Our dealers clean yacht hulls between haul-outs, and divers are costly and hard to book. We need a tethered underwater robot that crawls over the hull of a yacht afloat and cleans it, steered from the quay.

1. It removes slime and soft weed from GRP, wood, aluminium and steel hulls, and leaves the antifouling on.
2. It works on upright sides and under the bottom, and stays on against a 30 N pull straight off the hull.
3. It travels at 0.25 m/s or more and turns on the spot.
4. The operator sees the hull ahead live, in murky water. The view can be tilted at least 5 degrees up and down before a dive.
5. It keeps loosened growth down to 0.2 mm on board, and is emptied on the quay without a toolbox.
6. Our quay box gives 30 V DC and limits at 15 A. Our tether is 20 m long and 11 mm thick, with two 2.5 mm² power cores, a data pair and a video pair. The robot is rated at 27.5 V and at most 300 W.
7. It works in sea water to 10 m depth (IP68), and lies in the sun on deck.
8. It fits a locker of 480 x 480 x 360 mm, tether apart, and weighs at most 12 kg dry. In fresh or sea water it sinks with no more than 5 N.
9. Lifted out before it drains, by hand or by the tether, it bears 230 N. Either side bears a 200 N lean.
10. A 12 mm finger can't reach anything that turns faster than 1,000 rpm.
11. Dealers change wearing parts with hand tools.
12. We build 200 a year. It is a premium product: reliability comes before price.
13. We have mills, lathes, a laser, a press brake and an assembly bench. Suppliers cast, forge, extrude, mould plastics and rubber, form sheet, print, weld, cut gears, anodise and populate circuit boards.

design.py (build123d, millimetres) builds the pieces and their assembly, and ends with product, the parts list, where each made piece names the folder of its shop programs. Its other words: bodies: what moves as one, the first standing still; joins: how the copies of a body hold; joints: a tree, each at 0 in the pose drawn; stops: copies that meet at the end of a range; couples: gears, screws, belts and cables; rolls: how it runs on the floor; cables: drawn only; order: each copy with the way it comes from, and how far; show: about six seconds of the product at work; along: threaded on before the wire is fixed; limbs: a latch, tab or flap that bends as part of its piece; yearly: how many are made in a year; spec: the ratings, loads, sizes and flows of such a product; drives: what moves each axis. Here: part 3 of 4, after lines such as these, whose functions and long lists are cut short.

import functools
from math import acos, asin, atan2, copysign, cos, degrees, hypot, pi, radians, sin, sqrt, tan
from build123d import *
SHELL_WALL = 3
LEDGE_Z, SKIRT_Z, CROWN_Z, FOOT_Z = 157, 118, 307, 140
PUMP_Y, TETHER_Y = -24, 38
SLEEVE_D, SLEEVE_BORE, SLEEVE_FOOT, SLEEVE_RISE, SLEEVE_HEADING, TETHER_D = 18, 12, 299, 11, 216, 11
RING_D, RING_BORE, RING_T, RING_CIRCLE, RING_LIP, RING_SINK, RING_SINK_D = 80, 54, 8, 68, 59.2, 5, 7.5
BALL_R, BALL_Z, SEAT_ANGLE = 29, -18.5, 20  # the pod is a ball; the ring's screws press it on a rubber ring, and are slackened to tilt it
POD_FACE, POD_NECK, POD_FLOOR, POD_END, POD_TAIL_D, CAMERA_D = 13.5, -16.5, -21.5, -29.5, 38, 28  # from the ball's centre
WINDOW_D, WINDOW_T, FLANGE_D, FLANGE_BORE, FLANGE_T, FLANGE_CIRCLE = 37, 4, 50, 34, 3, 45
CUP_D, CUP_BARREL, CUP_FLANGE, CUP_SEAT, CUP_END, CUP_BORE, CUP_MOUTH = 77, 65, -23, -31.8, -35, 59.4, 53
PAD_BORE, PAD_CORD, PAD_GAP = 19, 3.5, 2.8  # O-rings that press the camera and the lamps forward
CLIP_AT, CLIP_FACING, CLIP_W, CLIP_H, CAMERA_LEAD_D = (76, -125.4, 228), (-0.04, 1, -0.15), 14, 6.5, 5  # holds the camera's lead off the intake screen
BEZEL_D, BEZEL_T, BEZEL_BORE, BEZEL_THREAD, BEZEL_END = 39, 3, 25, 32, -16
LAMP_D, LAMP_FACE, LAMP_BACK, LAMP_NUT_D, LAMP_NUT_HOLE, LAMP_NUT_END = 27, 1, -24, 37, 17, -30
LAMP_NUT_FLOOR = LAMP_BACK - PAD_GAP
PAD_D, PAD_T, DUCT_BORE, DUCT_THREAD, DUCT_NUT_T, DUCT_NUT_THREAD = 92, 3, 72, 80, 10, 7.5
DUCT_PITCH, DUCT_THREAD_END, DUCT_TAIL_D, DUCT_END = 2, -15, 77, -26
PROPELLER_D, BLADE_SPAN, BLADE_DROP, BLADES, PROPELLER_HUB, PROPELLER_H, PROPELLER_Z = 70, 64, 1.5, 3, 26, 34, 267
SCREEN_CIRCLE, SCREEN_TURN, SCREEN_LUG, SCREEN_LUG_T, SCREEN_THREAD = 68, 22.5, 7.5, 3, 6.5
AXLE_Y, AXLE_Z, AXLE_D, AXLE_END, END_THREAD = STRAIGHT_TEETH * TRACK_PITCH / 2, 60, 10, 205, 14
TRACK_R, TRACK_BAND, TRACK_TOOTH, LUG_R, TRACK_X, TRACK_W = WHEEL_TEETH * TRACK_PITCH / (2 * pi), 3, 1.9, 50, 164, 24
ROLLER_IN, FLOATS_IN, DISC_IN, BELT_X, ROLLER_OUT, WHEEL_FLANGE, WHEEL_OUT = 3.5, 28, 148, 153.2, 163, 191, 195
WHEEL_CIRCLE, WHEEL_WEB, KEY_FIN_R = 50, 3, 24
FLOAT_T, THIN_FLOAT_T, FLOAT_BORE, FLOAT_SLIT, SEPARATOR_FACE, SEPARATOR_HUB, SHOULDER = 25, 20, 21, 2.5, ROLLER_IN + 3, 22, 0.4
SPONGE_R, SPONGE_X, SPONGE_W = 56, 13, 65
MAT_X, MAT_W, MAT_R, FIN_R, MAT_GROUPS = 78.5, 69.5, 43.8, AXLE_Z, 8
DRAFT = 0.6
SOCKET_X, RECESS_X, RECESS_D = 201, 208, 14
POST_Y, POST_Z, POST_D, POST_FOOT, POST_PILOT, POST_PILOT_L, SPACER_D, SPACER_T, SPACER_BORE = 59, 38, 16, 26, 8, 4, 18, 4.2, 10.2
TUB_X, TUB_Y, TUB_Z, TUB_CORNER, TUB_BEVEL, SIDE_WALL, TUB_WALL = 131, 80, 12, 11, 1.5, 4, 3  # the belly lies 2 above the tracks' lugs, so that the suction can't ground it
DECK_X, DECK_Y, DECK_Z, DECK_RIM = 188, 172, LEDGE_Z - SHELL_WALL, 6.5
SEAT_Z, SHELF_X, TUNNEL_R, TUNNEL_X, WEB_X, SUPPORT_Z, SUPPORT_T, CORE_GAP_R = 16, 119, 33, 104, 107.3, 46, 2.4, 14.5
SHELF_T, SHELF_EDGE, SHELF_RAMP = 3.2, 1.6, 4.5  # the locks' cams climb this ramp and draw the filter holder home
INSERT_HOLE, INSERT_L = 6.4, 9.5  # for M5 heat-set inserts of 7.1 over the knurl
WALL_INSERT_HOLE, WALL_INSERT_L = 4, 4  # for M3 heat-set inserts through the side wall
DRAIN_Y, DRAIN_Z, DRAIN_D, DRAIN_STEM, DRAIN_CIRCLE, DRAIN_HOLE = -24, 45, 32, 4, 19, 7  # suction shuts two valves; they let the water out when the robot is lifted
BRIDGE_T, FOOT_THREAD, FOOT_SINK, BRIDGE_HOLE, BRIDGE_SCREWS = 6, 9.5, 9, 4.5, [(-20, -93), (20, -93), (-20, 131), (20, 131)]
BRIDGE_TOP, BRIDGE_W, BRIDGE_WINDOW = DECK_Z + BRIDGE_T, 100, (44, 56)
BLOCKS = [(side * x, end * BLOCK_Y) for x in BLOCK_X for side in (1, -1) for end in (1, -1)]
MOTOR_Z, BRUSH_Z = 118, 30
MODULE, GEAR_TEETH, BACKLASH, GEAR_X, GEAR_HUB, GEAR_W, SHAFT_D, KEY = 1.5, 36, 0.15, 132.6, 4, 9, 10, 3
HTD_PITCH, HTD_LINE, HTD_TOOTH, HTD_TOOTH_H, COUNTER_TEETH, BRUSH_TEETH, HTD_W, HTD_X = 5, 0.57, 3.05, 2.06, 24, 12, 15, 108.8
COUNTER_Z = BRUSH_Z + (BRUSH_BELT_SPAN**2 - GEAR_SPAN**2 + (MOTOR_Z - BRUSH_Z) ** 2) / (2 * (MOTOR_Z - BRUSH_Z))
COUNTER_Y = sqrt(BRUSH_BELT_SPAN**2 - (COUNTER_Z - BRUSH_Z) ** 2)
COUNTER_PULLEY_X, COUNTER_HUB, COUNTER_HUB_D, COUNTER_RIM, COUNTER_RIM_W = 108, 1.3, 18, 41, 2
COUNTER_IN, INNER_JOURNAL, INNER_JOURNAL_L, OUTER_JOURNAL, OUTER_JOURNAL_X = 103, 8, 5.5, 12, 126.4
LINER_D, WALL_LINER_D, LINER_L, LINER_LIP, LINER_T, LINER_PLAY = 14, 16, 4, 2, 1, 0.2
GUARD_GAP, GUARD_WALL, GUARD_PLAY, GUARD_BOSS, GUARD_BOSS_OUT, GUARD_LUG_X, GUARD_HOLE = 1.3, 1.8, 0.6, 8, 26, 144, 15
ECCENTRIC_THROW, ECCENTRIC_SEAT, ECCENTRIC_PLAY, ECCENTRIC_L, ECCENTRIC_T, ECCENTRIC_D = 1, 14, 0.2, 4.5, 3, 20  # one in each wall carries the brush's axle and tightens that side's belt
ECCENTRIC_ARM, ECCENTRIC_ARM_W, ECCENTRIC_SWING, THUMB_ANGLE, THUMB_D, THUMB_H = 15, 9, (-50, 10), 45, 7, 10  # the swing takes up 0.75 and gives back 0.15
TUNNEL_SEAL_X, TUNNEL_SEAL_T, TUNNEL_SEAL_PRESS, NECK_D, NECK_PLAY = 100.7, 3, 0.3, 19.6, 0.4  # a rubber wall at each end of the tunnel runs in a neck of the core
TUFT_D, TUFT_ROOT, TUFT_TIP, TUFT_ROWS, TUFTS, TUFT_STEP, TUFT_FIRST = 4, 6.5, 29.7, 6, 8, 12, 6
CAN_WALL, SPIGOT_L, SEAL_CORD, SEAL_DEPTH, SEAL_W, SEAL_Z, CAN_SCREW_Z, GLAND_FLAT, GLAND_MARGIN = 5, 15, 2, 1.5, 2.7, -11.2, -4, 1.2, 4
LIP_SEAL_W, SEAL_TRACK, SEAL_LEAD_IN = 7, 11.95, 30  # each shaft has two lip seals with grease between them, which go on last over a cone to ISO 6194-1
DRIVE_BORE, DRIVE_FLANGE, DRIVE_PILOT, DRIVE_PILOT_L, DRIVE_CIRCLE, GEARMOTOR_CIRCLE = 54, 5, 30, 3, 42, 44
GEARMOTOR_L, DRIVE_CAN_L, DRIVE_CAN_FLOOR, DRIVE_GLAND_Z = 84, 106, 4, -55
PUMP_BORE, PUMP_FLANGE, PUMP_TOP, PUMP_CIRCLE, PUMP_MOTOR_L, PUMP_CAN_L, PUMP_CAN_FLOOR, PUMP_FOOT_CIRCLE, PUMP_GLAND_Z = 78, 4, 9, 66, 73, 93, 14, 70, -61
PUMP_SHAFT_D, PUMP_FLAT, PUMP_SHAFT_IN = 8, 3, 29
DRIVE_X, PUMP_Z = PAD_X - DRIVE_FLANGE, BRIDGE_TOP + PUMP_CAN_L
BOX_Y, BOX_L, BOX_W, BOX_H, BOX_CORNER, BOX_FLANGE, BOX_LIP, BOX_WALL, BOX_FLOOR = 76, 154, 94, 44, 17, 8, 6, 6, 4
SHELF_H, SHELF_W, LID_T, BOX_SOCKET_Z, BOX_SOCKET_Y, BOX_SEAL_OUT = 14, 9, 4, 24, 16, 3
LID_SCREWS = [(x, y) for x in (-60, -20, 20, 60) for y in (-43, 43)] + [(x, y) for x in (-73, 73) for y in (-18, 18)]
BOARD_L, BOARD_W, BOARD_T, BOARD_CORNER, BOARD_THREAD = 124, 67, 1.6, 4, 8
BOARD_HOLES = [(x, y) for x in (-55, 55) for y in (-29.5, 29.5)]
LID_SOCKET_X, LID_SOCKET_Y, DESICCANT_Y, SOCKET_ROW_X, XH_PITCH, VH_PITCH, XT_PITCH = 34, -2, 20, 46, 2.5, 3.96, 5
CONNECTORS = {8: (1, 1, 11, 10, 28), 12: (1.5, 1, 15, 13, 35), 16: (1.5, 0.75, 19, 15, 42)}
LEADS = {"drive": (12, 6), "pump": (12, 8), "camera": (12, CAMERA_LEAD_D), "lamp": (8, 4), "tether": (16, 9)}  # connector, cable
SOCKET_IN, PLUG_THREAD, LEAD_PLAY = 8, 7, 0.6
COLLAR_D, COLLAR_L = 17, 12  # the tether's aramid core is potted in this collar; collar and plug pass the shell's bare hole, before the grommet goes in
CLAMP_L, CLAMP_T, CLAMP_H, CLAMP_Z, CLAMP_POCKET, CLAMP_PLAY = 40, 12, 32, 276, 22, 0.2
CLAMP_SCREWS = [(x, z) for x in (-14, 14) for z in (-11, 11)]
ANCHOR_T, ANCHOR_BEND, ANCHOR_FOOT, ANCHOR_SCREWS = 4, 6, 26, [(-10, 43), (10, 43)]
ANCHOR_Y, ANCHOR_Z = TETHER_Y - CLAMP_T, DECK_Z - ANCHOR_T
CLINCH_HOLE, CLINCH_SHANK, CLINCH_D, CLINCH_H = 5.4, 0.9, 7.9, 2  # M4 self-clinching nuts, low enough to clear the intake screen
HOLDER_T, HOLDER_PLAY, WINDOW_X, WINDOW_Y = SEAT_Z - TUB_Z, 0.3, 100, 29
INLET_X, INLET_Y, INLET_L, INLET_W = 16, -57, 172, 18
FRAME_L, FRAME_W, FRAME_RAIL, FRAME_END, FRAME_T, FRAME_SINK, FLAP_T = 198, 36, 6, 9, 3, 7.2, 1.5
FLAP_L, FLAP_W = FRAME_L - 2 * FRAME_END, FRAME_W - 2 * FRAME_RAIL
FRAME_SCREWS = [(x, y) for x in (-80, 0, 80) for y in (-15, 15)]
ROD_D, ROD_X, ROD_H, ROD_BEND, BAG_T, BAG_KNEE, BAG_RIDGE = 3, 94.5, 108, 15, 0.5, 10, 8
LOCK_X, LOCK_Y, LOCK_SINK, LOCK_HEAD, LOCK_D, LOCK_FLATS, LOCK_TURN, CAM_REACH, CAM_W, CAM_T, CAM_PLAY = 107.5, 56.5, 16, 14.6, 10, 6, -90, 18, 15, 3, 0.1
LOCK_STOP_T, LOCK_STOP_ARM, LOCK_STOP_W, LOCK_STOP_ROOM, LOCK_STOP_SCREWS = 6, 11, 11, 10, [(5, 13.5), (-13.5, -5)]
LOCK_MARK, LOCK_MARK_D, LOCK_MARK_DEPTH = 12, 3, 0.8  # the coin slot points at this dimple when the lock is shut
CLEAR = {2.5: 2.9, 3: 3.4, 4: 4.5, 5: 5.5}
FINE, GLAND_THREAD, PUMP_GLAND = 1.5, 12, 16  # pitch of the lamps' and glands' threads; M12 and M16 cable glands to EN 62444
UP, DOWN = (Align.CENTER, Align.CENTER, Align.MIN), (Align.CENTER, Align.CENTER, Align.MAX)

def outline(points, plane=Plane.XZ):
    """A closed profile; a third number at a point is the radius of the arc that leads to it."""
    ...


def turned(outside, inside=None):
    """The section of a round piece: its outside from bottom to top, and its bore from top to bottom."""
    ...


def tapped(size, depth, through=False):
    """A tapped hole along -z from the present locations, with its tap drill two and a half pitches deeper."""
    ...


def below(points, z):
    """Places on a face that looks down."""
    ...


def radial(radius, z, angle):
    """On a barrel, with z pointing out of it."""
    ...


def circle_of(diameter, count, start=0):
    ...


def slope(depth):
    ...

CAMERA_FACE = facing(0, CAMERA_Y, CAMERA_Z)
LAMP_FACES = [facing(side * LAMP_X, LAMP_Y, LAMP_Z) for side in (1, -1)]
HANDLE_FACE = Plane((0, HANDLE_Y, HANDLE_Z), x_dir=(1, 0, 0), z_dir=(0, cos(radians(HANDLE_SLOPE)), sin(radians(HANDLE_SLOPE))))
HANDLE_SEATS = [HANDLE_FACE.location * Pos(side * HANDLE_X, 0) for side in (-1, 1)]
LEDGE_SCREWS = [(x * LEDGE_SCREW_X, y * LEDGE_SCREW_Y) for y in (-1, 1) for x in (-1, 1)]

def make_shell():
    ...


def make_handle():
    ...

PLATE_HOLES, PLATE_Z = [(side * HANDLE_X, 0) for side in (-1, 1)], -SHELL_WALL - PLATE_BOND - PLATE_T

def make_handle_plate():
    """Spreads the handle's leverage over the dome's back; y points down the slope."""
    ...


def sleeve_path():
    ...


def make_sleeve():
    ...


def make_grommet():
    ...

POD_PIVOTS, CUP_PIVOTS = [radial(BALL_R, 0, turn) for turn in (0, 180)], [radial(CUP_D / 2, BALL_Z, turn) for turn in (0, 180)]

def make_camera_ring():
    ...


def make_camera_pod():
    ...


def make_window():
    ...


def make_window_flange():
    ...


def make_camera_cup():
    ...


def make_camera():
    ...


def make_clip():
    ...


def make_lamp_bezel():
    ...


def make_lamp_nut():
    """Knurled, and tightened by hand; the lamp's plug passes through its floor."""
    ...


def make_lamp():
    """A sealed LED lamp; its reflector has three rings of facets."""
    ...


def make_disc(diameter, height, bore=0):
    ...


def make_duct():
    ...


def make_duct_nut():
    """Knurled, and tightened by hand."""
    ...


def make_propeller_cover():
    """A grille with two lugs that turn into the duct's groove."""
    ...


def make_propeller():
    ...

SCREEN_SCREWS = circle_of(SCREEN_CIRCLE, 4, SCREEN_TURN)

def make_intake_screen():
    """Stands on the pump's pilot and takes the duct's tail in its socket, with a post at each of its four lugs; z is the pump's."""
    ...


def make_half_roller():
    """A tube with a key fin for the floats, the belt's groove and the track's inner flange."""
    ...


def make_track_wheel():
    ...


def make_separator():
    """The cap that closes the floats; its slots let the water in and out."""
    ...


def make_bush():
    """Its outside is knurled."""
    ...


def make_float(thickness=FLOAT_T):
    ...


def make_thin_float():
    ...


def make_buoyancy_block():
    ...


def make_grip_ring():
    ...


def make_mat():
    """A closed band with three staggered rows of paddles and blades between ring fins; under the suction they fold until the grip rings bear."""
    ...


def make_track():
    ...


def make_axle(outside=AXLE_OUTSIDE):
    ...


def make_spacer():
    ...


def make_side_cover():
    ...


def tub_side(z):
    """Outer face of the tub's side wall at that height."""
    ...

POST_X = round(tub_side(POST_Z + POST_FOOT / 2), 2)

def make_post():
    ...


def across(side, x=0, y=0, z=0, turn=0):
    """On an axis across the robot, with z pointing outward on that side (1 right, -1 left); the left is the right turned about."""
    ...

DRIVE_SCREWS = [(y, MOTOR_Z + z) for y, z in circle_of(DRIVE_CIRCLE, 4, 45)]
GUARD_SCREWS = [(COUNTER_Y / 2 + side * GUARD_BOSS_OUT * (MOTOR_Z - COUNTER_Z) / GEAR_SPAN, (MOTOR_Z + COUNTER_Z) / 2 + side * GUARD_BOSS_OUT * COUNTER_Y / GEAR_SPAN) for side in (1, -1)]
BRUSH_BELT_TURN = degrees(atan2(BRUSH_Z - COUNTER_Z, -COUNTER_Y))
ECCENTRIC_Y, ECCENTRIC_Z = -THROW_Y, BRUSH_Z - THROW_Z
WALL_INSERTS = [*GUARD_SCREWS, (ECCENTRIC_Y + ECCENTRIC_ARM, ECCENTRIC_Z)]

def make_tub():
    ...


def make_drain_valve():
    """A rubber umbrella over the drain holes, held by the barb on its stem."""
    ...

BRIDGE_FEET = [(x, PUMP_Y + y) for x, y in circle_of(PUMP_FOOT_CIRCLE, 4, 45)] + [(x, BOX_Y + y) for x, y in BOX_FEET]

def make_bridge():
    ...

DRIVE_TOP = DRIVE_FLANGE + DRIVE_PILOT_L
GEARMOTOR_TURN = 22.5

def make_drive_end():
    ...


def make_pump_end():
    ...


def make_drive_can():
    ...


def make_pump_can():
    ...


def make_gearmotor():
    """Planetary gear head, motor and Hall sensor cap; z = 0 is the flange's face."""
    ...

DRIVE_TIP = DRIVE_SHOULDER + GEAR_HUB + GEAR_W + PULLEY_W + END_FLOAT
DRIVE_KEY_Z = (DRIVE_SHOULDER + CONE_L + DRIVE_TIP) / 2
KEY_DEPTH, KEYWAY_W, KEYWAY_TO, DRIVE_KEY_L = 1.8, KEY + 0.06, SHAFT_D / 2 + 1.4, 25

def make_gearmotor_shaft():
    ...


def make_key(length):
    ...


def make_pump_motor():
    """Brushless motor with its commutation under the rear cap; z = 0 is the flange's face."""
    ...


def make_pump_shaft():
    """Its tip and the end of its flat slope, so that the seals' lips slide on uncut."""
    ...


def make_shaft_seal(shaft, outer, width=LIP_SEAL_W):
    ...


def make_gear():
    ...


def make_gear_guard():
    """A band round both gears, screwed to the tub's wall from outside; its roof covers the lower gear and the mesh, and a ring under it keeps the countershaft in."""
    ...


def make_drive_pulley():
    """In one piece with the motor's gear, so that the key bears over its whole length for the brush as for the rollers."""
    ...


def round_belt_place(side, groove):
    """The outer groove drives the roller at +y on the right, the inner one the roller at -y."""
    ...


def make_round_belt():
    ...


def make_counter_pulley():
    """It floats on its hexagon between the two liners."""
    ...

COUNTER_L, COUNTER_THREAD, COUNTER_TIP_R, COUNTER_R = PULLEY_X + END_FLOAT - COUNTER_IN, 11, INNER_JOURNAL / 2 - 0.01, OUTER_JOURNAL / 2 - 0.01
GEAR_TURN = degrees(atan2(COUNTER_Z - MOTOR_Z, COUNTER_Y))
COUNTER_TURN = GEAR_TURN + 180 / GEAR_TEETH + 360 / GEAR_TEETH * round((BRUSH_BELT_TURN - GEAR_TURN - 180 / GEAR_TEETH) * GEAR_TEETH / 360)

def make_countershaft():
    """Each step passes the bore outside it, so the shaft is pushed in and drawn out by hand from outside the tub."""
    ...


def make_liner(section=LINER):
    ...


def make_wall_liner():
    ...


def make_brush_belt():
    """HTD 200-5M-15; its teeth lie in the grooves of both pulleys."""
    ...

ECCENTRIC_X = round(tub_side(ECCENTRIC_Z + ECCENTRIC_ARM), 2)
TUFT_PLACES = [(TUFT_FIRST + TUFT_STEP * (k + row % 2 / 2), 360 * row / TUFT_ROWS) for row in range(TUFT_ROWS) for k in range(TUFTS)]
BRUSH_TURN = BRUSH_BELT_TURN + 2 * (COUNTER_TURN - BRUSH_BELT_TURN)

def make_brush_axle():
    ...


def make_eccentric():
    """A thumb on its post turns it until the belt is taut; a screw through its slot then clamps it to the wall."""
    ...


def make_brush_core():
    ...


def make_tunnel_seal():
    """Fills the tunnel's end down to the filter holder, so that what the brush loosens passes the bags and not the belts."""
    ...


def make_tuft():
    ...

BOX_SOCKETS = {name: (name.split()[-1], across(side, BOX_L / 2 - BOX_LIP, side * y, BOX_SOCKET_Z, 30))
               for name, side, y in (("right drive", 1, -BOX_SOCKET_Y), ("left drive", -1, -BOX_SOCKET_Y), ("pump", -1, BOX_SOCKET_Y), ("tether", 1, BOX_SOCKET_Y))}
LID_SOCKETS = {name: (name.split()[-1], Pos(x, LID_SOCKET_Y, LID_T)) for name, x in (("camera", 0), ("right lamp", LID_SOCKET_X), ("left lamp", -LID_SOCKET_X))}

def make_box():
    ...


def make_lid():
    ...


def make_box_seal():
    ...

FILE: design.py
def make_board():
    with BuildPart() as part:
        with BuildSketch():
            RectangleRounded(BOARD_L, BOARD_W, BOARD_CORNER)
            with Locations(*BOARD_HOLES):
                Circle(1.6, mode=Mode.SUBTRACT)
        extrude(amount=BOARD_T)
    return part.part


def make_desiccant():
    with BuildPart() as part:
        Box(50, 30, 5, align=UP)
        fillet(part.edges(), 2)
    return part.part


ANCHOR_H = CLAMP_Z + CLAMP_H / 2 - ANCHOR_Z
CLINCH_PLACES = [Location((x, ANCHOR_Y - ANCHOR_T, CLAMP_Z - ANCHOR_Z + z), (90, 0, 0)) for x, z in CLAMP_SCREWS]


def make_anchor():
    """An angle that stands through the bridge; its foot hooks under it, so that no screw takes the tether's pull."""
    t, y, r = ANCHOR_T, ANCHOR_Y, ANCHOR_BEND
    with BuildPart() as part:
        extrude(outline([(y + ANCHOR_FOOT, 0), (y + ANCHOR_FOOT, t), (y + r, t), (y, t + r, r), (y, ANCHOR_H), (y - t, ANCHOR_H), (y - t, t + r), (y + r, 0, -t - r)], Plane.YZ), CLAMP_L / 2, both=True)
        with Locations(*ANCHOR_SCREWS):
            Cylinder(CLEAR[4] / 2, t, align=UP, mode=Mode.SUBTRACT)
        with Locations(*CLINCH_PLACES):
            Cylinder(CLINCH_HOLE / 2, t, align=DOWN, mode=Mode.SUBTRACT)
    return part.part


def collar_pocket():
    with BuildSketch(Plane.XZ) as sketch:
        RectangleRounded(CLAMP_POCKET, COLLAR_L + CLAMP_PLAY, 2.5)
    return sketch.sketch


def make_clamp():
    """One jaw, with z along the tether; the two shut round its collar."""
    with BuildPart() as part:
        Box(CLAMP_L, CLAMP_T, CLAMP_H, align=(Align.CENTER, Align.MIN, Align.CENTER))
        Hole((TETHER_D + CLAMP_PLAY) / 2)
        extrude(collar_pocket(), -(COLLAR_D + CLAMP_PLAY) / 2, mode=Mode.SUBTRACT)
        with Locations(*[Location((x, 0, z), (90, 0, 0)) for x, z in CLAMP_SCREWS]):
            Hole(CLEAR[4] / 2)
    return part.part


# ======== Filter holder

LOCKS, INLETS = ([Rot(0, 0, turn) * Pos(*middle) for turn in (0, 180)] for middle in ((LOCK_X, LOCK_Y), (INLET_X, INLET_Y)))


def on_each(places, points):
    return [tuple((place * Pos(*point)).position)[:2] for place in places for point in points]


HOLDER_HOLES = [(LOCK_D + 0.3, LOCK_SINK, on_each(LOCKS, [(0, 0)])), (CLEAR[3], FRAME_SINK, on_each(INLETS, FRAME_SCREWS) + on_each(LOCKS, LOCK_STOP_SCREWS))]
LOCK_MARKS = below(on_each(LOCKS, [(LOCK_MARK, 0)]), 0)


def holder_outline():
    with BuildSketch() as sketch:
        RectangleRounded(2 * (TUB_X - SIDE_WALL - HOLDER_PLAY), 2 * (TUB_Y - TUB_WALL - HOLDER_PLAY), TUB_CORNER - TUB_WALL)
        RectangleRounded(2 * WINDOW_X, 2 * WINDOW_Y, 3, mode=Mode.SUBTRACT)
        with PolarLocations(0, 2), Locations((INLET_X, INLET_Y)):
            RectangleRounded(INLET_L, INLET_W, 5, mode=Mode.SUBTRACT)
    return sketch.sketch


def make_filter_holder():
    """The heads of its screws and locks are sunk, so that none scrapes the hull."""
    with BuildPart() as part:
        extrude(holder_outline(), HOLDER_T)
        for d, sink, points in HOLDER_HOLES:
            with Locations(*below(points, 0)):
                CounterSinkHole(d / 2, sink / 2, counter_sink_angle=90)
        with Locations(*LOCK_MARKS):
            Cylinder(LOCK_MARK_D / 2, LOCK_MARK_DEPTH, align=DOWN, mode=Mode.SUBTRACT)
            with Locations((0, 0, -LOCK_MARK_DEPTH)):
                Cone(0, LOCK_MARK_D / 2, 0.3 * LOCK_MARK_D, align=DOWN, mode=Mode.SUBTRACT)
    return part.part

def make_flap():
    """A rubber sheet; a cut on three sides frees the flap that suction lifts."""
    with BuildPart() as part:
        with BuildSketch():
            RectangleRounded(FRAME_L, FRAME_W, 3)
            Rectangle(FLAP_L, FLAP_W, mode=Mode.SUBTRACT)
            with Locations((0, -1)):
                Rectangle(FLAP_L - 3, FLAP_W - 1)
            with Locations(*FRAME_SCREWS):
                Circle(CLEAR[3] / 2, mode=Mode.SUBTRACT)
        extrude(amount=FLAP_T)
    return part.part


def frame_outline():
    with BuildSketch() as sketch:
        RectangleRounded(FRAME_L, FRAME_W, 3)
        RectangleRounded(FLAP_L, FLAP_W, 1, mode=Mode.SUBTRACT)
        with Locations((-ROD_X, 0), (ROD_X, 0)):
            Circle(ROD_D / 2 + 0.05, mode=Mode.SUBTRACT)
    return sketch.sketch


def make_bag_frame():
    with BuildPart() as part:
        extrude(frame_outline(), FRAME_T)
        with Locations(*[(*at, FRAME_T) for at in FRAME_SCREWS]):
            tapped(3, FRAME_T, through=True)
    return part.part


def make_bag_rod():
    with BuildPart() as part:
        with BuildLine(Plane.XZ) as path:
            FilletPolyline((-ROD_X, 0), (-ROD_X, ROD_H), (ROD_X, ROD_H), (ROD_X, 0), radius=ROD_BEND)
        with BuildSketch(Plane((-ROD_X, 0, 0))):
            Circle(ROD_D / 2)
        sweep(path=path.line)
    return part.part


def make_bag():
    """A wedge that stands clear of the tub's wall; its hem is turned in, and clamped all round between frame and flap."""
    with BuildPart() as part:
        for wall, mode in ((BAG_T, Mode.ADD), (0, Mode.SUBTRACT)):
            for z, width in ((-wall, FRAME_W), (BAG_KNEE, FRAME_W), (ROD_H + ROD_D / 2 + wall, BAG_RIDGE)):
                with BuildSketch(Plane.XY.offset(z)):
                    RectangleRounded(FRAME_L + 2 * wall, width + 2 * wall, 3 + wall)
            loft(ruled=True, mode=mode)
        with BuildSketch():
            RectangleRounded(FLAP_L, FLAP_W, 1)
            with Locations(*FRAME_SCREWS):
                Circle(CLEAR[3] / 2)
        extrude(amount=-BAG_T, mode=Mode.SUBTRACT)
    return part.part


LOCK_SHOULDER, LOCK_THREAD, COIN_SLOT, COIN_DEPTH = HOLDER_T + SHELF_T + CAM_PLAY, 6, 2.5, 1.5
LOCK_OUTSIDE = [(LOCK_HEAD / 2 - 0.3, 0), (LOCK_HEAD / 2, 0.3), (LOCK_HEAD / 2, (LOCK_SINK - LOCK_HEAD) / 2), (LOCK_D / 2, (LOCK_SINK - LOCK_D) / 2), (LOCK_D / 2, LOCK_SHOULDER + CAM_T - 0.2)]


def make_lock():
    with BuildPart() as part:
        revolve(turned(LOCK_OUTSIDE), Axis.Z)
        with Locations((0, 0, LOCK_SHOULDER)), GridLocations(0, LOCK_FLATS + 4, 1, 2):
            Box(2 * LOCK_D, 4, CAM_T, align=UP, mode=Mode.SUBTRACT)
        Box(2 * LOCK_HEAD, COIN_SLOT, COIN_DEPTH, align=UP, mode=Mode.SUBTRACT)
        with Locations((0, 0, LOCK_OUTSIDE[-1][1])):
            tapped(2.5, LOCK_THREAD)
    return part.part


def make_lock_cam():
    with BuildPart() as part:
        with BuildSketch():
            Circle(LOCK_D / 2 + 0.1)
            Rectangle(2 * LOCK_D, LOCK_FLATS + 0.2, mode=Mode.INTERSECT)
        hole = extrude(amount=CAM_T, mode=Mode.PRIVATE)
        with BuildSketch():
            with Locations(((CAM_REACH - CAM_W / 2) / 2, 0)):
                SlotOverall(CAM_REACH + CAM_W / 2, CAM_W)
        extrude(amount=CAM_T)
        add(hole, mode=Mode.SUBTRACT)
    return part.part


def lock_stop_outline():
    face, back, end = CAM_W / 2, CAM_W / 2 + LOCK_STOP_W, LOCK_STOP_ARM
    with BuildSketch() as sketch:
        Polygon((end, face), (end, back), (-back, back), (-back, -end), (-face, -end), (-face, 0), (0, face), align=None)
        fillet(sketch.vertices().filter_by(lambda v: max(-v.X, v.Y) > back - 1), 3)
        Circle(LOCK_STOP_ROOM, mode=Mode.SUBTRACT)
    return sketch.sketch


def make_lock_stop():
    """An angle round the lock; the cam meets one arm when it is shut and the other a quarter turn back."""
    with BuildPart() as part:
        extrude(lock_stop_outline(), LOCK_STOP_T)
        with Locations(*[(*at, LOCK_STOP_T) for at in LOCK_STOP_SCREWS]):
            tapped(3, LOCK_STOP_T, through=True)
    return part.part


# ======== Standard parts

HEADS = {"cap": {2.5: (4.5, 2.5), 3: (5.5, 3), 4: (7, 4), 5: (8.5, 5)}, "button": {3: (5.7, 1.65), 4: (7.6, 2.2), 5: (9.5, 2.75)}, "flush": {3: (6.72, 1.86), 4: (8.96, 2.48)},
         "cross": {2.9: (5.5, 2.4), 3: (5.6, 2.4), 3.5: (6.6, 2.9), 4: (8, 3.1), 4.2: (8, 3.5)}, "slotted": {5: (9.5, 3)}, "truss": {5: (12.5, 2.8)}}


@functools.cache
def make_screw(kind, d, length):
    r, (wide, high) = d / 2, HEADS[kind][d] if kind != "set" else (d, 0)
    tip, big = [(0.1 * d, -length), (r, 0.8 * d - length)] if d in (2.9, 3.5, 4.2) else [(0.38 * d, -length), (r, 0.12 * d - length)], wide / 2
    head = {"cap": [(r, 0), (big, 0), (big, 0.9 * high), (big - 0.1 * high, high)], "flush": [(r, -high), (big, 0)], "set": [(r, 0)],
            "button": [(r, 0), (big, 0), (big, 0.15 * high), (0.4 * big, high, -1.1 * big)], "truss": [(r, 0), (big, 0), (big, 0.2 * high), (0.3 * big, high, -1.7 * big)]}
    with BuildPart() as part:
        revolve(turned(tip + head.get(kind, [(r, 0), (big, 0), (big, 0.45 * high), (0.6 * big, high, -high)])), Axis.Z)
        with BuildSketch(Plane.XY.offset(0 if kind == "flush" else high)):
            if kind in ("cross", "truss"):
                Rectangle(0.9 * d, 0.2 * d)
                Rectangle(0.2 * d, 0.9 * d)
            elif kind == "slotted":
                Rectangle(wide + 1, 1.2)
            else:
                RegularPolygon({"cap": 0.39, "set": 0.25}.get(kind, 0.31) * d, 6, major_radius=False)
        extrude(amount=-0.55 * (high or d), mode=Mode.SUBTRACT)
    return part.part


def make_insert():
    with BuildPart() as part:
        Cone(INSERT_HOLE / 2 - 0.05, INSERT_HOLE / 2 + 0.03, INSERT_L, align=DOWN)
        Hole(2.5)
    return part.part


def make_wall_insert():
    with BuildPart() as part:
        Cylinder(WALL_INSERT_HOLE / 2, WALL_INSERT_L, align=DOWN)
        Hole(1.5)
    return part.part


def make_lock_nut():
    with BuildPart() as part:
        with BuildSketch():
            RegularPolygon(3.5, 6, major_radius=False)
        extrude(amount=3.2)
        Cylinder(3.3, 5, align=UP)
        Hole(2)
    return part.part


def make_clinch_nut():
    with BuildPart() as part:
        Cylinder(CLINCH_D / 2, CLINCH_H, align=UP)
        Cylinder(CLINCH_HOLE / 2, CLINCH_SHANK, align=DOWN)
        Hole(2)
    return part.part


def make_o_ring(bore, cord):
    with BuildPart() as part:
        Torus((bore + cord) / 2, cord / 2)
    return part.part


def make_gland(thread, flats, height, cable):
    cap, bore = flats * 0.558, cable + LEAD_PLAY
    with BuildPart() as part:
        revolve(turned([(thread / 2, -8), (thread / 2, 5.5), (cap, 5.5), (cap, height - 6), (thread / 2, height, -12)], [(bore / 2, height), (bore / 2, -8)]), Axis.Z)
        with BuildSketch():
            RegularPolygon(flats / 2, 6, major_radius=False)
            Circle(bore / 2, mode=Mode.SUBTRACT)
        extrude(amount=3.5)
    return part.part


def make_socket(kind):
    size, cable = LEADS[kind]
    r, bore, (flats, height) = size / 2, (cable + LEAD_PLAY) / 2, CONNECTORS[size][2:4]
    with BuildPart() as part:
        revolve(turned([(r, -SOCKET_IN), (r, 0), (flats / 2 - 0.25, 0), (flats / 2 - 0.25, height)], [(r, height), (r, height - PLUG_THREAD - 1), (bore, height - PLUG_THREAD - 1), (bore, -SOCKET_IN)]), Axis.Z)
        with BuildSketch():
            RegularPolygon(flats / 2, 6, major_radius=False)
            Circle(r, mode=Mode.SUBTRACT)
        extrude(amount=3.5)
    return part.part


def make_plug(kind):
    """z = 0 is the foot of its socket."""
    size, cable = LEADS[kind]
    r, bore, (flats, seat, length) = size / 2, (cable + LEAD_PLAY) / 2, CONNECTORS[size][2:]
    nut, tip = flats / 2 - 0.25, seat + length
    with BuildPart() as part:
        revolve(turned([(r, seat - PLUG_THREAD), (r, seat), (nut, seat), (nut, seat + 9), (nut - 0.75, seat + 10), (nut - 0.75, tip - 10), (bore + 1.2, tip)], [(bore, tip), (bore, seat - PLUG_THREAD)]), Axis.Z)
    return part.part


# ======== Places

SIDES = (1, -1)
ROLLERS = {"right front": (1, -AXLE_Y), "right rear": (1, AXLE_Y), "left front": (-1, -AXLE_Y), "left rear": (-1, AXLE_Y)}
ON_ROLLERS = [across(side, 0, side * y, AXLE_Z) for side, y in ROLLERS.values()]
ON_DRIVES = [across(side, DRIVE_X, 0, MOTOR_Z) for side in SIDES]
ON_MOTORS = [across(side, 0, 0, MOTOR_Z, GEAR_TURN) for side in SIDES]
ON_COUNTERS = [across(side, 0, COUNTER_Y, COUNTER_Z, COUNTER_TURN) for side in SIDES]
ON_SHAFT_ENDS = [place * Pos(0, 0, DRIVE_X - SPIGOT_L + DRIVE_TIP) for place in ON_MOTORS] + [place * Pos(0, 0, COUNTER_IN + COUNTER_L) for place in ON_COUNTERS]
ON_BRUSHES = [across(side, 0, 0, BRUSH_Z, BRUSH_TURN) for side in SIDES]
ON_ECCENTRICS = [across(side, ECCENTRIC_X, ECCENTRIC_Y, ECCENTRIC_Z) for side in SIDES]
ON_POSTS = [across(side, 0, y, POST_Z) for side in SIDES for y in (-POST_Y, POST_Y)]
ON_PUMP, ON_CROWN = Location((0, PUMP_Y, PUMP_Z), 90), Pos(0, PUMP_Y, CROWN_Z)
ON_BOX, ON_LID, ON_CLAMP = Pos(0, BOX_Y, BRIDGE_TOP), Pos(0, BOX_Y, BRIDGE_TOP + BOX_H), Pos(0, TETHER_Y, CLAMP_Z)
ON_CAMERA, ON_POD, ON_LAMPS = CAMERA_FACE.location, CAMERA_FACE.offset(BALL_Z).location, [face.location for face in LAMP_FACES]
ON_INLETS, ON_LOCKS = [Pos(0, 0, SEAT_Z) * place for place in INLETS], [Pos(0, 0, TUB_Z) * place for place in LOCKS]
ON_SLEEVE = Location((0, TETHER_Y, SLEEVE_FOOT), SLEEVE_HEADING)
CAN_SCREWS = [place * radial(bore / 2 + CAN_WALL, CAN_SCREW_Z, 90 * k) for place, bore in ((ON_DRIVES[0], DRIVE_BORE), (ON_DRIVES[1], DRIVE_BORE), (ON_PUMP, PUMP_BORE)) for k in range(4)]
GLANDS = [place * radial(DRIVE_BORE / 2 + CAN_WALL - GLAND_FLAT, DRIVE_GLAND_Z, 90) for place in ON_DRIVES] + [ON_POD * Location((0, 0, POD_END), (180, 0, 0))]
ON_PUMP_GLAND = ON_PUMP * radial(PUMP_BORE / 2 + CAN_WALL - GLAND_FLAT, PUMP_GLAND_Z, 90)
ON_SOCKETS = {name: (kind, on * place) for on, sockets in ((ON_BOX, BOX_SOCKETS), (ON_LID, LID_SOCKETS)) for name, (kind, place) in sockets.items()}
ON_CLIP = Plane(CLIP_AT, x_dir=Vector(CLIP_FACING).cross(Vector(0, 0, 1)), z_dir=CLIP_FACING).location
FRAME_SCREW_Z, FRAME_Z = (FRAME_SINK - HEADS["flush"][3][0]) / 2, FLAP_T + BAG_T


def at(z, x=0, y=0, over=False):
    """A shift along a place's axis; over turns the piece end for end."""
    return Location((x, y, z), (180 * over, 0, 0))


def copies(piece, places, *shifts):
    return [place * shift * piece for place in places for shift in shifts or [Location()]]


def on_sockets(make, kind):
    return copies(make(kind), [place for each, place in ON_SOCKETS.values() if each == kind])


if __name__ == "__main__":
    HERE = [Location()]
    assembly = Compound(children=[
        Location() * make_tub(),  # Tub-1
        *copies(make_insert(), HERE, *[at(DECK_Z, x, y) for x, y in LEDGE_SCREWS]),  # Insert
        *copies(make_wall_insert(), [across(side, tub_side(z - WALL_INSERT_HOLE / 2), y, z) for side in SIDES for y, z in WALL_INSERTS]),  # Wall insert
        *copies(make_buoyancy_block(), HERE, *[at(DECK_Z - TUB_WALL - FLOAT_T, x, y) for x, y in BLOCKS]),  # Buoyancy block
        *copies(make_drain_valve(), [across(side, tub_side(DRAIN_Z), DRAIN_Y, DRAIN_Z) * Rot(DRAFT, 0, 0) for side in SIDES]),  # Drain valve
        Location() * make_shell(),  # Shell-1
        ON_CLIP * make_clip(),  # Cable clip-1
        *copies(make_screw("truss", 5, 12), HERE, *[at(LEDGE_Z, x, y) for x, y in LEDGE_SCREWS]),  # Ledge screw
        HANDLE_FACE.location * Rot(90, 0, 0) * make_handle(),  # Handle-1
        HANDLE_FACE.location * at(PLATE_Z) * make_handle_plate(),  # Handle plate-1
        *copies(make_screw("button", 5, 25), HANDLE_SEATS, at(PLATE_Z, over=True)),  # Handle screw
        Pos(0, TETHER_Y, CROWN_Z) * make_grommet(),  # Grommet-1
        ON_SLEEVE * make_sleeve(),  # Sleeve-1
        ON_CROWN * make_duct(),  # Duct-1
        ON_CROWN * at(-SHELL_WALL - DUCT_NUT_T) * make_duct_nut(),  # Duct nut-1
        ON_CROWN * make_propeller_cover(),  # Propeller cover-1
        ON_CAMERA * make_camera_ring(),  # Camera ring-1
        *copies(make_screw("cap", 4, 14), [ON_CAMERA], *[at(RING_T - RING_SINK, x, y) for x, y in circle_of(RING_CIRCLE, 4)]),  # Ring screw
        ON_CAMERA * make_camera_cup(),  # Camera cup-1
        ON_CAMERA * at(CUP_SEAT + 1.75) * make_o_ring(52.4, 3.5),  # Friction ring-1
        ON_POD * make_camera_pod(),  # Camera pod-1
        *copies(make_screw("cap", 3, 14), [ON_CAMERA], *CUP_PIVOTS),  # Pivot screw
        ON_POD * make_camera(),  # Camera-1
        ON_POD * at(POD_FACE - WINDOW_T) * make_window(),  # Window-1
        ON_POD * at(POD_FACE - SEAL_W / 2) * make_o_ring(WINDOW_D, SEAL_CORD),  # Window seal-1
        ON_POD * at(POD_FACE) * make_window_flange(),  # Window flange-1
        *copies(make_screw("cap", 2.5, 10), [ON_POD], *[at(POD_FACE + FLANGE_T, x, y) for x, y in circle_of(FLANGE_CIRCLE, 4, 45)]),  # Window screw
        *copies(make_lamp_bezel(), ON_LAMPS),  # Lamp bezel
        *copies(make_lamp(), ON_LAMPS),  # Lamp
        *copies(make_disc(11, 1.5), ON_LAMPS, at(-6)),  # Lamp LED
        *copies(make_disc(LAMP_D, 1.5), ON_LAMPS, at(LAMP_FACE - 1.5)),  # Lamp glass
        *copies(make_o_ring(PAD_BORE, PAD_CORD), [place * at(LAMP_NUT_FLOOR) for place in ON_LAMPS] + [ON_POD * at(POD_FLOOR)], at(PAD_GAP / 2)),  # Pressure ring
        *copies(make_lamp_nut(), ON_LAMPS),  # Lamp nut
        *copies(make_axle(), [across(1, 0, y, AXLE_Z) for y in (-AXLE_Y, AXLE_Y)]),  # Axle
        *copies(make_half_roller(), ON_ROLLERS),  # Half roller
        *copies(make_track_wheel(), ON_ROLLERS),  # Track wheel
        *copies(make_screw("cross", 3.5, 13), ON_ROLLERS, *[at(ROLLER_OUT + WHEEL_WEB, x, y) for x, y in circle_of(WHEEL_CIRCLE, 3, 30)]),  # Wheel screw
        *copies(make_float(), ON_ROLLERS, *[at(DISC_IN - k * FLOAT_T) for k in range(1, 5)]),  # Float
        *copies(make_thin_float(), ON_ROLLERS, at(FLOATS_IN)),  # Thin float
        *copies(make_separator(), ON_ROLLERS),  # Separator
        *copies(make_mat(), ON_ROLLERS, at(MAT_X)),  # Mat
        *copies(make_grip_ring(), ON_ROLLERS, at(SPONGE_X)),  # Grip ring
        *copies(make_bush(), ON_ROLLERS, at(ROLLER_IN, over=True), at(WHEEL_OUT)),  # Bush
        *copies(make_spacer(), ON_ROLLERS, at(SOCKET_X - SPACER_T)),  # Spacer
        *copies(make_track(), [across(side, TRACK_X, 0, AXLE_Z) for side in SIDES]),  # Track
        *copies(make_round_belt(), [round_belt_place(side, groove) for side, groove in ((1, 0), (1, 1), (-1, 1), (-1, 0))]),  # Round belt
        *copies(make_side_cover(), [across(side) for side in SIDES]),  # Side cover
        *copies(make_post(), ON_POSTS, at(POST_X)),  # Post
        *copies(make_disc(15, 1.2, 5.3), ON_POSTS, at(tub_side(POST_Z - 7.5) - SIDE_WALL, over=True)),  # Post washer
        *copies(make_screw("button", 5, 16), ON_POSTS, at(tub_side(POST_Z - 7.5) - SIDE_WALL - 1.2, over=True)),  # Post screw
        *copies(make_disc(10, 1, 5.3), ON_ROLLERS + ON_POSTS, at(RECESS_X)),  # Cover washer
        *copies(make_screw("slotted", 5, 16), ON_ROLLERS + ON_POSTS, at(RECESS_X + 1)),  # Cover screw
        *copies(make_drive_end(), ON_DRIVES),  # Drive end
        *copies(make_shaft_seal(12, 22), ON_DRIVES, *[at(DRIVE_TOP - k * LIP_SEAL_W) for k in (2, 1)]),  # Drive seal
        *copies(make_disc(21, 5, 15.4), ON_DRIVES, at(2 - SPIGOT_L)),  # Bearing outer ring
        *copies(make_disc(14.9, 5, 12), ON_DRIVES, at(2 - SPIGOT_L)),  # Bearing inner ring
        *copies(make_gearmotor(), ON_DRIVES, at(-SPIGOT_L)),  # Gearmotor
        *copies(make_gearmotor_shaft(), ON_MOTORS, at(DRIVE_X - SPIGOT_L)),  # Gearmotor shaft
        *copies(make_screw("cap", 3, 10), ON_DRIVES, *[at(-SPIGOT_L - 4, x, y, True) for x, y in circle_of(GEARMOTOR_CIRCLE, 4, GEARMOTOR_TURN)]),  # Gearmotor screw
        *copies(make_o_ring(DRIVE_BORE - 2 * SEAL_DEPTH, SEAL_CORD), ON_DRIVES, at(SEAL_Z)),  # Drive O-ring
        *copies(make_drive_can(), ON_DRIVES),  # Drive can
        *copies(make_screw("button", 3, 10), CAN_SCREWS),  # Can screw
        *copies(make_gland(GLAND_THREAD, 15, 22, LEADS["drive"][1]), GLANDS),  # Gland
        *copies(make_screw("button", 4, 12), [across(side, tub_side(z + 3.8), y, z) for side in SIDES for y, z in DRIVE_SCREWS]),  # Drive screw
        *copies(make_key(DRIVE_KEY_L), ON_MOTORS, at(DRIVE_X - SPIGOT_L + DRIVE_KEY_Z)),  # Drive key
        *copies(make_drive_pulley(), ON_MOTORS, at(GEAR_X)),  # Drive pulley
        *copies(make_gear(), ON_COUNTERS, at(GEAR_X)),  # Gear
        *copies(make_gear_guard(), [across(side) for side in SIDES]),  # Gear guard
        *copies(make_screw("cap", 3, 16), [across(side, GUARD_LUG_X, y, z) for side in SIDES for y, z in GUARD_SCREWS]),  # Guard screw
        *copies(make_disc(12, 1, 4.3), ON_SHAFT_ENDS),  # Shaft washer
        *copies(make_screw("button", 4, 10), ON_SHAFT_ENDS, at(1)),  # Shaft screw
        *copies(make_liner(), ON_COUNTERS, at(WEB_X - slope(COUNTER_Z - LINER_D / 2 - LINER_LIP - TUB_Z))),  # Liner
        *copies(make_wall_liner(), ON_COUNTERS, at(tub_side(COUNTER_Z - WALL_LINER_D / 2 - LINER_LIP) - SIDE_WALL, over=True)),  # Wall liner
        *copies(make_countershaft(), ON_COUNTERS, at(COUNTER_IN)),  # Countershaft
        *copies(make_counter_pulley(), ON_COUNTERS, at(COUNTER_PULLEY_X)),  # Counter pulley
        *copies(make_brush_belt(), [across(side, HTD_X, COUNTER_Y, COUNTER_Z, BRUSH_BELT_TURN) for side in SIDES]),  # Brush belt
        across(1, 0, 0, BRUSH_Z) * make_brush_axle(),  # Brush axle-1
        *copies(make_brush_core(), ON_BRUSHES),  # Brush core
        *copies(make_tuft(), ON_BRUSHES, *[radial(0, z, angle) for z, angle in TUFT_PLACES]),  # Tuft
        *copies(make_tunnel_seal(), [across(side, TUNNEL_SEAL_X) for side in SIDES]),  # Tunnel seal
        *copies(make_eccentric(), ON_ECCENTRICS),  # Eccentric
        *copies(make_disc(9, 0.8, 3.2), ON_ECCENTRICS, at(ECCENTRIC_T, ECCENTRIC_ARM)),  # Eccentric washer
        *copies(make_screw("cap", 3, 8), ON_ECCENTRICS, at(ECCENTRIC_T + 0.8, ECCENTRIC_ARM)),  # Eccentric screw
        *copies(make_disc(15, 1.2, 5.3), ON_BRUSHES, at(ECCENTRIC_X + ECCENTRIC_T)),  # Brush washer
        *copies(make_screw("cap", 5, 12), ON_BRUSHES, at(ECCENTRIC_X + ECCENTRIC_T + 1.2)),  # Brush screw
        at(DECK_Z) * make_bridge(),  # Bridge-1
        *copies(make_screw("cross", 4.2, 19), HERE, *[at(BRIDGE_TOP, x, y) for x, y in BRIDGE_SCREWS]),  # Bridge screw
        *copies(make_screw("flush", 4, 14), HERE, *[at(DECK_Z + 0.02, x, y, True) for x, y in BRIDGE_FEET]),  # Foot screw
        ON_PUMP * make_pump_end(),  # Pump end-1
        *copies(make_shaft_seal(PUMP_SHAFT_D, 16), [ON_PUMP], *[at(PUMP_TOP - k * LIP_SEAL_W) for k in (2, 1)]),  # Pump seal
        ON_PUMP * at(-SPIGOT_L) * make_pump_motor(),  # Pump motor-1
        ON_PUMP * at(-SPIGOT_L) * make_pump_shaft(),  # Pump shaft-1
        *copies(make_screw("cap", 4, 10), [ON_PUMP], *[at(-SPIGOT_L - 4, x, y, True) for x, y in circle_of(PUMP_CIRCLE, 4, 45)]),  # Pump screw
        ON_PUMP * at(SEAL_Z) * make_o_ring(PUMP_BORE - 2 * SEAL_DEPTH, SEAL_CORD),  # Pump O-ring-1
        ON_PUMP * make_pump_can(),  # Pump can-1
        ON_PUMP_GLAND * make_gland(PUMP_GLAND, 19, 25, LEADS["pump"][1]),  # Pump gland-1
        ON_PUMP * make_intake_screen(),  # Intake screen-1
        *copies(make_screw("button", 3, 8), [ON_PUMP], *[at(PUMP_FLANGE + SCREEN_LUG_T, x, y) for x, y in SCREEN_SCREWS]),  # Screen screw
        ON_PUMP * at(PROPELLER_Z - PUMP_Z) * make_propeller(),  # Propeller-1
        ON_PUMP * at(PROPELLER_Z + PROPELLER_H - PUMP_Z) * make_screw("cross", 4, 12),  # Propeller screw-1
        ON_BOX * make_box(),  # Box-1
        *on_sockets(make_socket, "drive"),  # Socket
        *on_sockets(make_plug, "drive"),  # Plug
        *on_sockets(make_socket, "pump"),  # Pump socket
        *on_sockets(make_plug, "pump"),  # Pump plug
        *on_sockets(make_socket, "tether"),  # Tether socket
        *on_sockets(make_plug, "tether"),  # Tether plug
        *on_sockets(make_socket, "camera"),  # Camera socket
        *on_sockets(make_plug, "camera"),  # Camera plug
        *on_sockets(make_socket, "lamp"),  # Lamp socket
        *on_sockets(make_plug, "lamp"),  # Lamp plug
        ON_LID * at(0, 0, DESICCANT_Y, True) * make_desiccant(),  # Desiccant-1
        ON_BOX * at(SHELF_H) * make_board(),  # Board-1
        *copies(make_screw("cross", 3, 8), [ON_BOX], *[at(SHELF_H + BOARD_T, x, y) for x, y in BOARD_HOLES]),  # Board screw
        ON_BOX * at(BOX_H - SEAL_DEPTH + SEAL_CORD / 2) * make_box_seal(),  # Box seal-1
        ON_LID * make_lid(),  # Lid-1
        *copies(make_screw("cap", 3, 12), [ON_LID], *[at(LID_T, x, y) for x, y in LID_SCREWS]),  # Lid screw
        at(ANCHOR_Z) * make_anchor(),  # Anchor-1
        *copies(make_screw("flush", 4, 20), HERE, *[at(BRIDGE_TOP - 0.02, x, y) for x, y in ANCHOR_SCREWS]),  # Anchor screw

        *copies(make_lock_nut(), HERE, *[at(ANCHOR_Z, x, y, True) for x, y in ANCHOR_SCREWS]),  # Anchor nut
        ON_CLAMP * at((CLAMP_PLAY - COLLAR_L) / 2) * make_disc(COLLAR_D, COLLAR_L, TETHER_D + CLAMP_PLAY),  # Tether collar-1
        *copies(make_clamp(), [ON_CLAMP], Rot(0, 0, 180), Rot(0, 0, 0)),  # Clamp
        *copies(make_screw("cap", 4, 30), [ON_CLAMP], *[at(z, x, CLAMP_T) * Rot(-90, 0, 0) for x, z in CLAMP_SCREWS]),  # Clamp screw
        *copies(make_clinch_nut(), [at(ANCHOR_Z)], *CLINCH_PLACES),  # Clamp nut
        at(TUB_Z) * make_filter_holder(),  # Filter holder-1
        *copies(make_flap(), ON_INLETS),  # Flap
        *copies(make_bag_frame(), ON_INLETS, at(FRAME_Z)),  # Bag frame
        *copies(make_bag_rod(), ON_INLETS, at(FRAME_Z)),  # Bag rod
        *copies(make_bag(), ON_INLETS, at(FRAME_Z)),  # Bag
        *copies(make_screw("flush", 3, 10), ON_INLETS, *[at(FRAME_SCREW_Z - HOLDER_T, x, y, True) for x, y in FRAME_SCREWS]),  # Frame screw
        *copies(make_lock_stop(), ON_LOCKS, at(HOLDER_T)),  # Lock stop
        *copies(make_screw("flush", 3, 10), ON_LOCKS, *[at(FRAME_SCREW_Z, x, y, True) for x, y in LOCK_STOP_SCREWS]),  # Stop screw
        *copies(make_lock(), ON_LOCKS),  # Lock
        *copies(make_o_ring(LOCK_D, 4), ON_LOCKS, at((HOLDER_T + LOCK_SHOULDER) / 2)),  # Lock ring
        *copies(make_lock_cam(), ON_LOCKS, at(LOCK_SHOULDER)),  # Lock cam
        *copies(make_disc(8, 0.8, 2.7), ON_LOCKS, at(LOCK_SHOULDER + CAM_T)),  # Lock washer
        *copies(make_screw("cap", 2.5, 6), ON_LOCKS, at(LOCK_SHOULDER + CAM_T + 0.8)),  # Lock screw
    ])


# ======== Product

def named(name, last, first=1):
    return [f"{name}-{k}" for k in range(first, last + 1)]


def share(name, each, index):
    """The copies of that name that belong to the index-th of several like units."""
    return named(name, each * index, each * (index - 1) + 1)


def xyz(place):
    return [round(v, 3) for v in (place.position if isinstance(place, Location) else Vector(place))]


def thread(male, d, pitch, start, end):
    return {"male": male, "d": d, "pitch": pitch, "from": xyz(start), "to": xyz(end)}


def made(name, material, finish, **more):
    return {name: {"folder": name.lower().replace(" ", "_"), "material": material, "finish": finish, **more}}


def unit(name, what, material, finish, grams, **more):
    return {name: {"bought": what, "material": material, "finish": finish, "grams": grams, **more}}


def put(names, way, travel, **more):
    return {"put": [names] if isinstance(names, str) else names, "from": xyz(way), "travel": travel, **more}


def lead(name, *moves):
    return {"put": [name], "path": [xyz(move) for move in moves]}


def first(name):
    return {"put": [name]}


def group(name, *steps):
    return {"group": name, "steps": list(steps)}


def washered(screw, washer, way, travel):
    """The washer goes onto its screw first."""
    return [group(screw, first(screw), put(washer, -way, 22)), put(f"@{screw}", way, travel)]


def toward(place, sign=1):
    return Plane(place).z_dir * sign


def run(corners, radius, bodies=()):
    """Points and headings of a cable that is led round these corners."""
    corners = [Vector(xyz(c)) for c in corners]
    points = [(corners[0], (corners[1] - corners[0]).normalized())]
    for a, b, c in zip(corners, corners[1:], corners[2:]):
        u, v = (b - a).normalized(), (c - b).normalized()
        half = radians(u.get_angle(v)) / 2
        points += [(b - u * radius * tan(half), u), (b + (v - u).normalized() * radius * (1 / cos(half) - 1), (u + v).normalized()), (b + v * radius * tan(half), v)]
    points.append((corners[-1], (corners[-1] - corners[-2]).normalized()))
    points = [p for p, q in zip(points, [*points[1:], None]) if q is None or (p[0] - q[0]).length > 0.5]
    return [[bodies[k] if k < len(bodies) else "frame", xyz(p), xyz(heading)] for k, (p, heading) in enumerate(points)]


def cable(d, corners, radius=None, finish="black rubber", bodies=()):
    return {"d": d, "finish": finish, "through": run(corners, radius or 3.3 * d, bodies)}


# Sockets on the board: the outside socket that it is wired to, x, y, pins, pitch, and the diameter of the two wires that carry power
SOCKETS = {"right drive": ("right drive", SOCKET_ROW_X, -BOX_SOCKET_Y, 5, XH_PITCH, 1.6), "left drive": ("left drive", -SOCKET_ROW_X, -BOX_SOCKET_Y, 5, XH_PITCH, 1.6),
           "pump": ("pump", -SOCKET_ROW_X, BOX_SOCKET_Y, 4, VH_PITCH, 2.2), "supply": ("tether", 28, 19, 2, XT_PITCH, 3.2), "link": ("tether", SOCKET_ROW_X, 5, 4, XH_PITCH, 1.1),
           "camera": ("camera", 0, 0, 4, XH_PITCH, 1.1), "right lamp": ("right lamp", LID_SOCKET_X, 0, 2, XH_PITCH, 1.1), "left lamp": ("left lamp", -LID_SOCKET_X, 0, 2, XH_PITCH, 1.1)}
BOARD_Z, SIGNAL_WIRE, WIRE_BEND = BRIDGE_TOP + SHELF_H + BOARD_T, 1.1, 7.5
LOOP_X, LOOP_Y, LOOP_DROP, LOOP_BEND = 45, 26, 4.5, 3.5  # the wires of the lid's sockets fold under it, so that it lifts 90 with them plugged in
CORE_COLOURS = ["red plastic", "black plastic", "yellow plastic", "white plastic", "blue plastic"]


def plugged(socket, out, corners):
    """A lead that comes round these corners and, from so far out, runs straight into that socket."""
    kind, place = ON_SOCKETS[socket]
    return cable(LEADS[kind][1], [*corners, place * at(out), place * at(-SOCKET_IN)], bodies=["camera tilt"] * 2 * (kind == "camera"))


def cores(socket):
    """The wires from an outside socket to the pins of their plug on the board."""
    outside, x, y, pins, pitch, power = SOCKETS[socket]
    inner_end, wires = (ON_SOCKETS[outside][1] * at(-SOCKET_IN)).position + Z * {"supply": -1.5, "link": 2.5}.get(socket, 0), []
    for k in range(pins):
        aside = copysign(1, x) * (k - (pins - 1) / 2)
        start, pin = inner_end + Y * aside * (power if pins == 2 else 1.7), Vector(x, BOX_Y + y + aside * pitch, BOARD_Z)
        if outside in LID_SOCKETS:
            fold, upper, lower = pin - Vector(LOOP_X, LOOP_Y) * copysign(1, x), start.Z - LOOP_DROP, start.Z - LOOP_DROP - 2 * LOOP_BEND
            corners, bend = [Vector(p.X, p.Y, z) for p, z in ((start, upper), (fold, upper), (fold, lower), (pin, lower))], LOOP_BEND
        else:
            corners, bend = [] if socket == "supply" else [Vector(x, pin.Y, start.Z)], WIRE_BEND
        wires.append(cable(power if k < 2 else SIGNAL_WIRE, [start, *corners, pin], bend, CORE_COLOURS[1 - k if socket == "supply" else k]))
    return wires


def tether():
    """From its collar up through the sleeve, and down to the quay."""
    path = ON_SLEEVE * sleeve_path()
    inside = [(ON_CLAMP.position, Z)] + [(path @ (k / 8), path % (k / 8)) for k in range(9)]
    free = [Vector(p) for p in (path @ 1, (-94, -36, 384), (-123, -60, 372), (-151, -82, 355), (-177, -102, 334), (-204, -122, 309), (-229, -138, 281), (-266, -160, 232), (-330, -195, 130), (-400, -215, 40), (-500, -220, TETHER_D / 2))]
    inside += [(b, c - a) for a, b, c in zip(free, free[1:], free[2:])] + [(free[-1], (-1, 0, 0))]
    return {"d": TETHER_D, "finish": "black plastic", "through": [["frame", xyz(p), xyz(Vector(way).normalized())] for p, way in inside]}


X, Y, Z = Vector(1, 0, 0), Vector(0, 1, 0), Vector(0, 0, 1)
AHEAD, ASTERN = CAMERA_FACE.z_dir, HANDLE_FACE.z_dir
HANDS = {"right": (1, X), "left": (2, -X)}
TUFTS_EACH = TUFT_ROWS * TUFTS
WHITE, ACETAL, STAINLESS, ALUMINIUM = "white plastic", "acetal (POM)", "stainless steel 316", "aluminium 6061-T6"
GEARMOTOR = "DC gear motor 36 mm, 24 V 30 W, 1.7 A, 51:1, 96 rpm, 2 N m, with Hall sensor and a long stainless shaft"
PUMP_MOTOR = "brushless motor 57 mm with built-in driver, 27.5 V DC 195 W, 7.1 A, 3000 rpm, 0.5 N m"
LAMP = "sealed LED lamp 27 mm, 12 V 4 W, 400 lm, IP69K"
SCREWS = {"Handle screw": "ISO7380 M5x25", "Ring screw": "ISO4762 M4x14", "Window screw": "ISO4762 M2.5x10", "Wheel screw": "TAPPING 3.5x13", "Post screw": "ISO7380 M5x16", "Gearmotor screw": "ISO4762 M3x10",
          "Can screw": "ISO7380 M3x10", "Drive screw": "ISO7380 M4x12", "Shaft screw": "ISO7380 M4x10", "Eccentric screw": "ISO4762 M3x8", "Brush screw": "ISO4762 M5x12", "Bridge screw": "TAPPING 4.2x19",
          "Foot screw": "ISO10642 M4x14", "Pump screw": "ISO4762 M4x10", "Propeller screw": "ISO7045 M4x12", "Board screw": "ISO7045 M3x8", "Anchor screw": "ISO10642 M4x20", "Lid screw": "ISO4762 M3x12",
          "Clamp screw": "ISO4762 M4x30", "Clamp nut": "CLINCH M4", "Frame screw": "ISO10642 M3x10", "Lock screw": "ISO4762 M2.5x6", "Cover washer": "ISO7089 M5", "Anchor nut": "ISO10511 M4",
          "Pivot screw": "ISO4762 M3x14", "Guard screw": "ISO4762 M3x16", "Stop screw": "ISO10642 M3x10", "Screen screw": "ISO7380 M3x8"}
O_RINGS = {"Friction ring": "52.4x3.5", "Window seal": "37x2", "Pressure ring": "19x3.5", "Drive O-ring": "51x2", "Pump O-ring": "75x2", "Lock ring": "10x4"}


def connector(kind, socket, plug, what, grams):
    size = LEADS[kind][0]
    wall, coupling, _, height, _ = CONNECTORS[size]
    mouth = (0, 0, height)
    return {**unit(socket, f"panel socket M{size}, {what}, IP68, A4, with leads", STAINLESS, "stainless steel", grams,
                   threads=[thread(True, size, wall, (0, 0, 0), (0, 0, -SOCKET_IN)), thread(False, size, coupling, mouth, (0, 0, height - PLUG_THREAD - 1))]),
            **unit(plug, f"moulded plug M{size}, {what}, IP68", "TPU", "black plastic", grams - 1, threads=[thread(True, size, coupling, mouth, (0, 0, height - PLUG_THREAD))])}


PIECES = {
    # Against the sun on deck the shell's ABS sheet has an ASA skin outside, and the camera's and lamps' mounts and the propeller's cover are of grades with carbon black
    **made("Tub", "ASA", WHITE), **made("Shell", "ABS", "#17191d plastic"), **made("Handle", "HDPE", "black plastic"), **made("Handle plate", "aluminium 5052-H32", "aluminium"), **made("Side cover", "ASA", WHITE),
    **made("Duct", ACETAL, "#17191d plastic", threads=[thread(True, DUCT_THREAD, DUCT_PITCH, (0, 0, DUCT_THREAD_END), (0, 0, -SHELL_WALL))]),
    **made("Duct nut", ACETAL, "black plastic", threads=[thread(False, DUCT_THREAD, DUCT_PITCH, (0, 0, 0), (0, 0, DUCT_NUT_THREAD))]),
    **made("Propeller cover", "PA12", "black plastic"), **made("Propeller", "PA12", "black plastic"), **made("Intake screen", "PA12", "black plastic"),
    **made("Camera ring", ACETAL, "black plastic"), **made("Camera cup", ACETAL, "black plastic"), **made("Camera pod", ACETAL, "black plastic"), **made("Window", "acrylic", "clear"), **made("Window flange", "aluminium 5052-H32", "aluminium"),
    **made("Lamp bezel", ACETAL, "black plastic", threads=[thread(True, BEZEL_THREAD, FINE, (0, 0, BEZEL_END), (0, 0, -SHELL_WALL))]),
    **made("Lamp nut", ACETAL, "black plastic", threads=[thread(False, BEZEL_THREAD, FINE, (0, 0, BEZEL_END - 3), (0, 0, -SHELL_WALL))]),
    **made("Axle", STAINLESS, "stainless steel"), **made("Half roller", "ASA", WHITE), **made("Track wheel", "ASA", WHITE), **made("Separator", "ASA", WHITE), **made("Bush", ACETAL, WHITE), **made("Spacer", ACETAL, WHITE),
    **made("Float", "foam", WHITE), **made("Thin float", "foam", WHITE), **made("Buoyancy block", "foam", WHITE), **made("Grip ring", "foam", "#f1ece2 plastic"),
    **made("Mat", "rubber EPDM", "black rubber"), **made("Track", "rubber EPDM", "black rubber"),
    **made("Post", ACETAL, WHITE), **made("Drive end", ALUMINIUM, "aluminium"), **made("Drive can", ACETAL, "black plastic"), **made("Pump end", ALUMINIUM, "aluminium"), **made("Pump can", ACETAL, "black plastic"),
    **made("Gear", ACETAL, WHITE), **made("Drive pulley", ACETAL, WHITE), **made("Countershaft", STAINLESS, "stainless steel"), **made("Counter pulley", ACETAL, WHITE),
    **made("Liner", ACETAL, WHITE), **made("Wall liner", ACETAL, WHITE), **made("Gear guard", "PA12", WHITE), **made("Eccentric", "PA12", WHITE), **made("Tunnel seal", "rubber EPDM", "black rubber"),
    **made("Brush axle", STAINLESS, "stainless steel"), **made("Brush core", ACETAL, "black plastic"), **made("Bridge", "aluminium 5052-H32", "aluminium"),
    **made("Box", ACETAL, "black plastic"), **made("Lid", "aluminium 5052-H32", "aluminium"), **made("Board", "FR4", "green plastic"), **made("Anchor", "aluminium 5052-H32", "aluminium"), **made("Clamp", ACETAL, "black plastic"),
    **made("Filter holder", "ABS", WHITE), **made("Flap", "rubber EPDM", "black rubber"), **made("Bag frame", STAINLESS, "stainless steel"), **made("Bag rod", STAINLESS, "stainless steel"),
    **made("Lock", ACETAL, "black plastic"), **made("Lock cam", STAINLESS, "stainless steel"), **made("Lock stop", ACETAL, "black plastic"),
    **{name: {"bought": size, "material": STAINLESS, "finish": "stainless steel"} for name, size in SCREWS.items()},
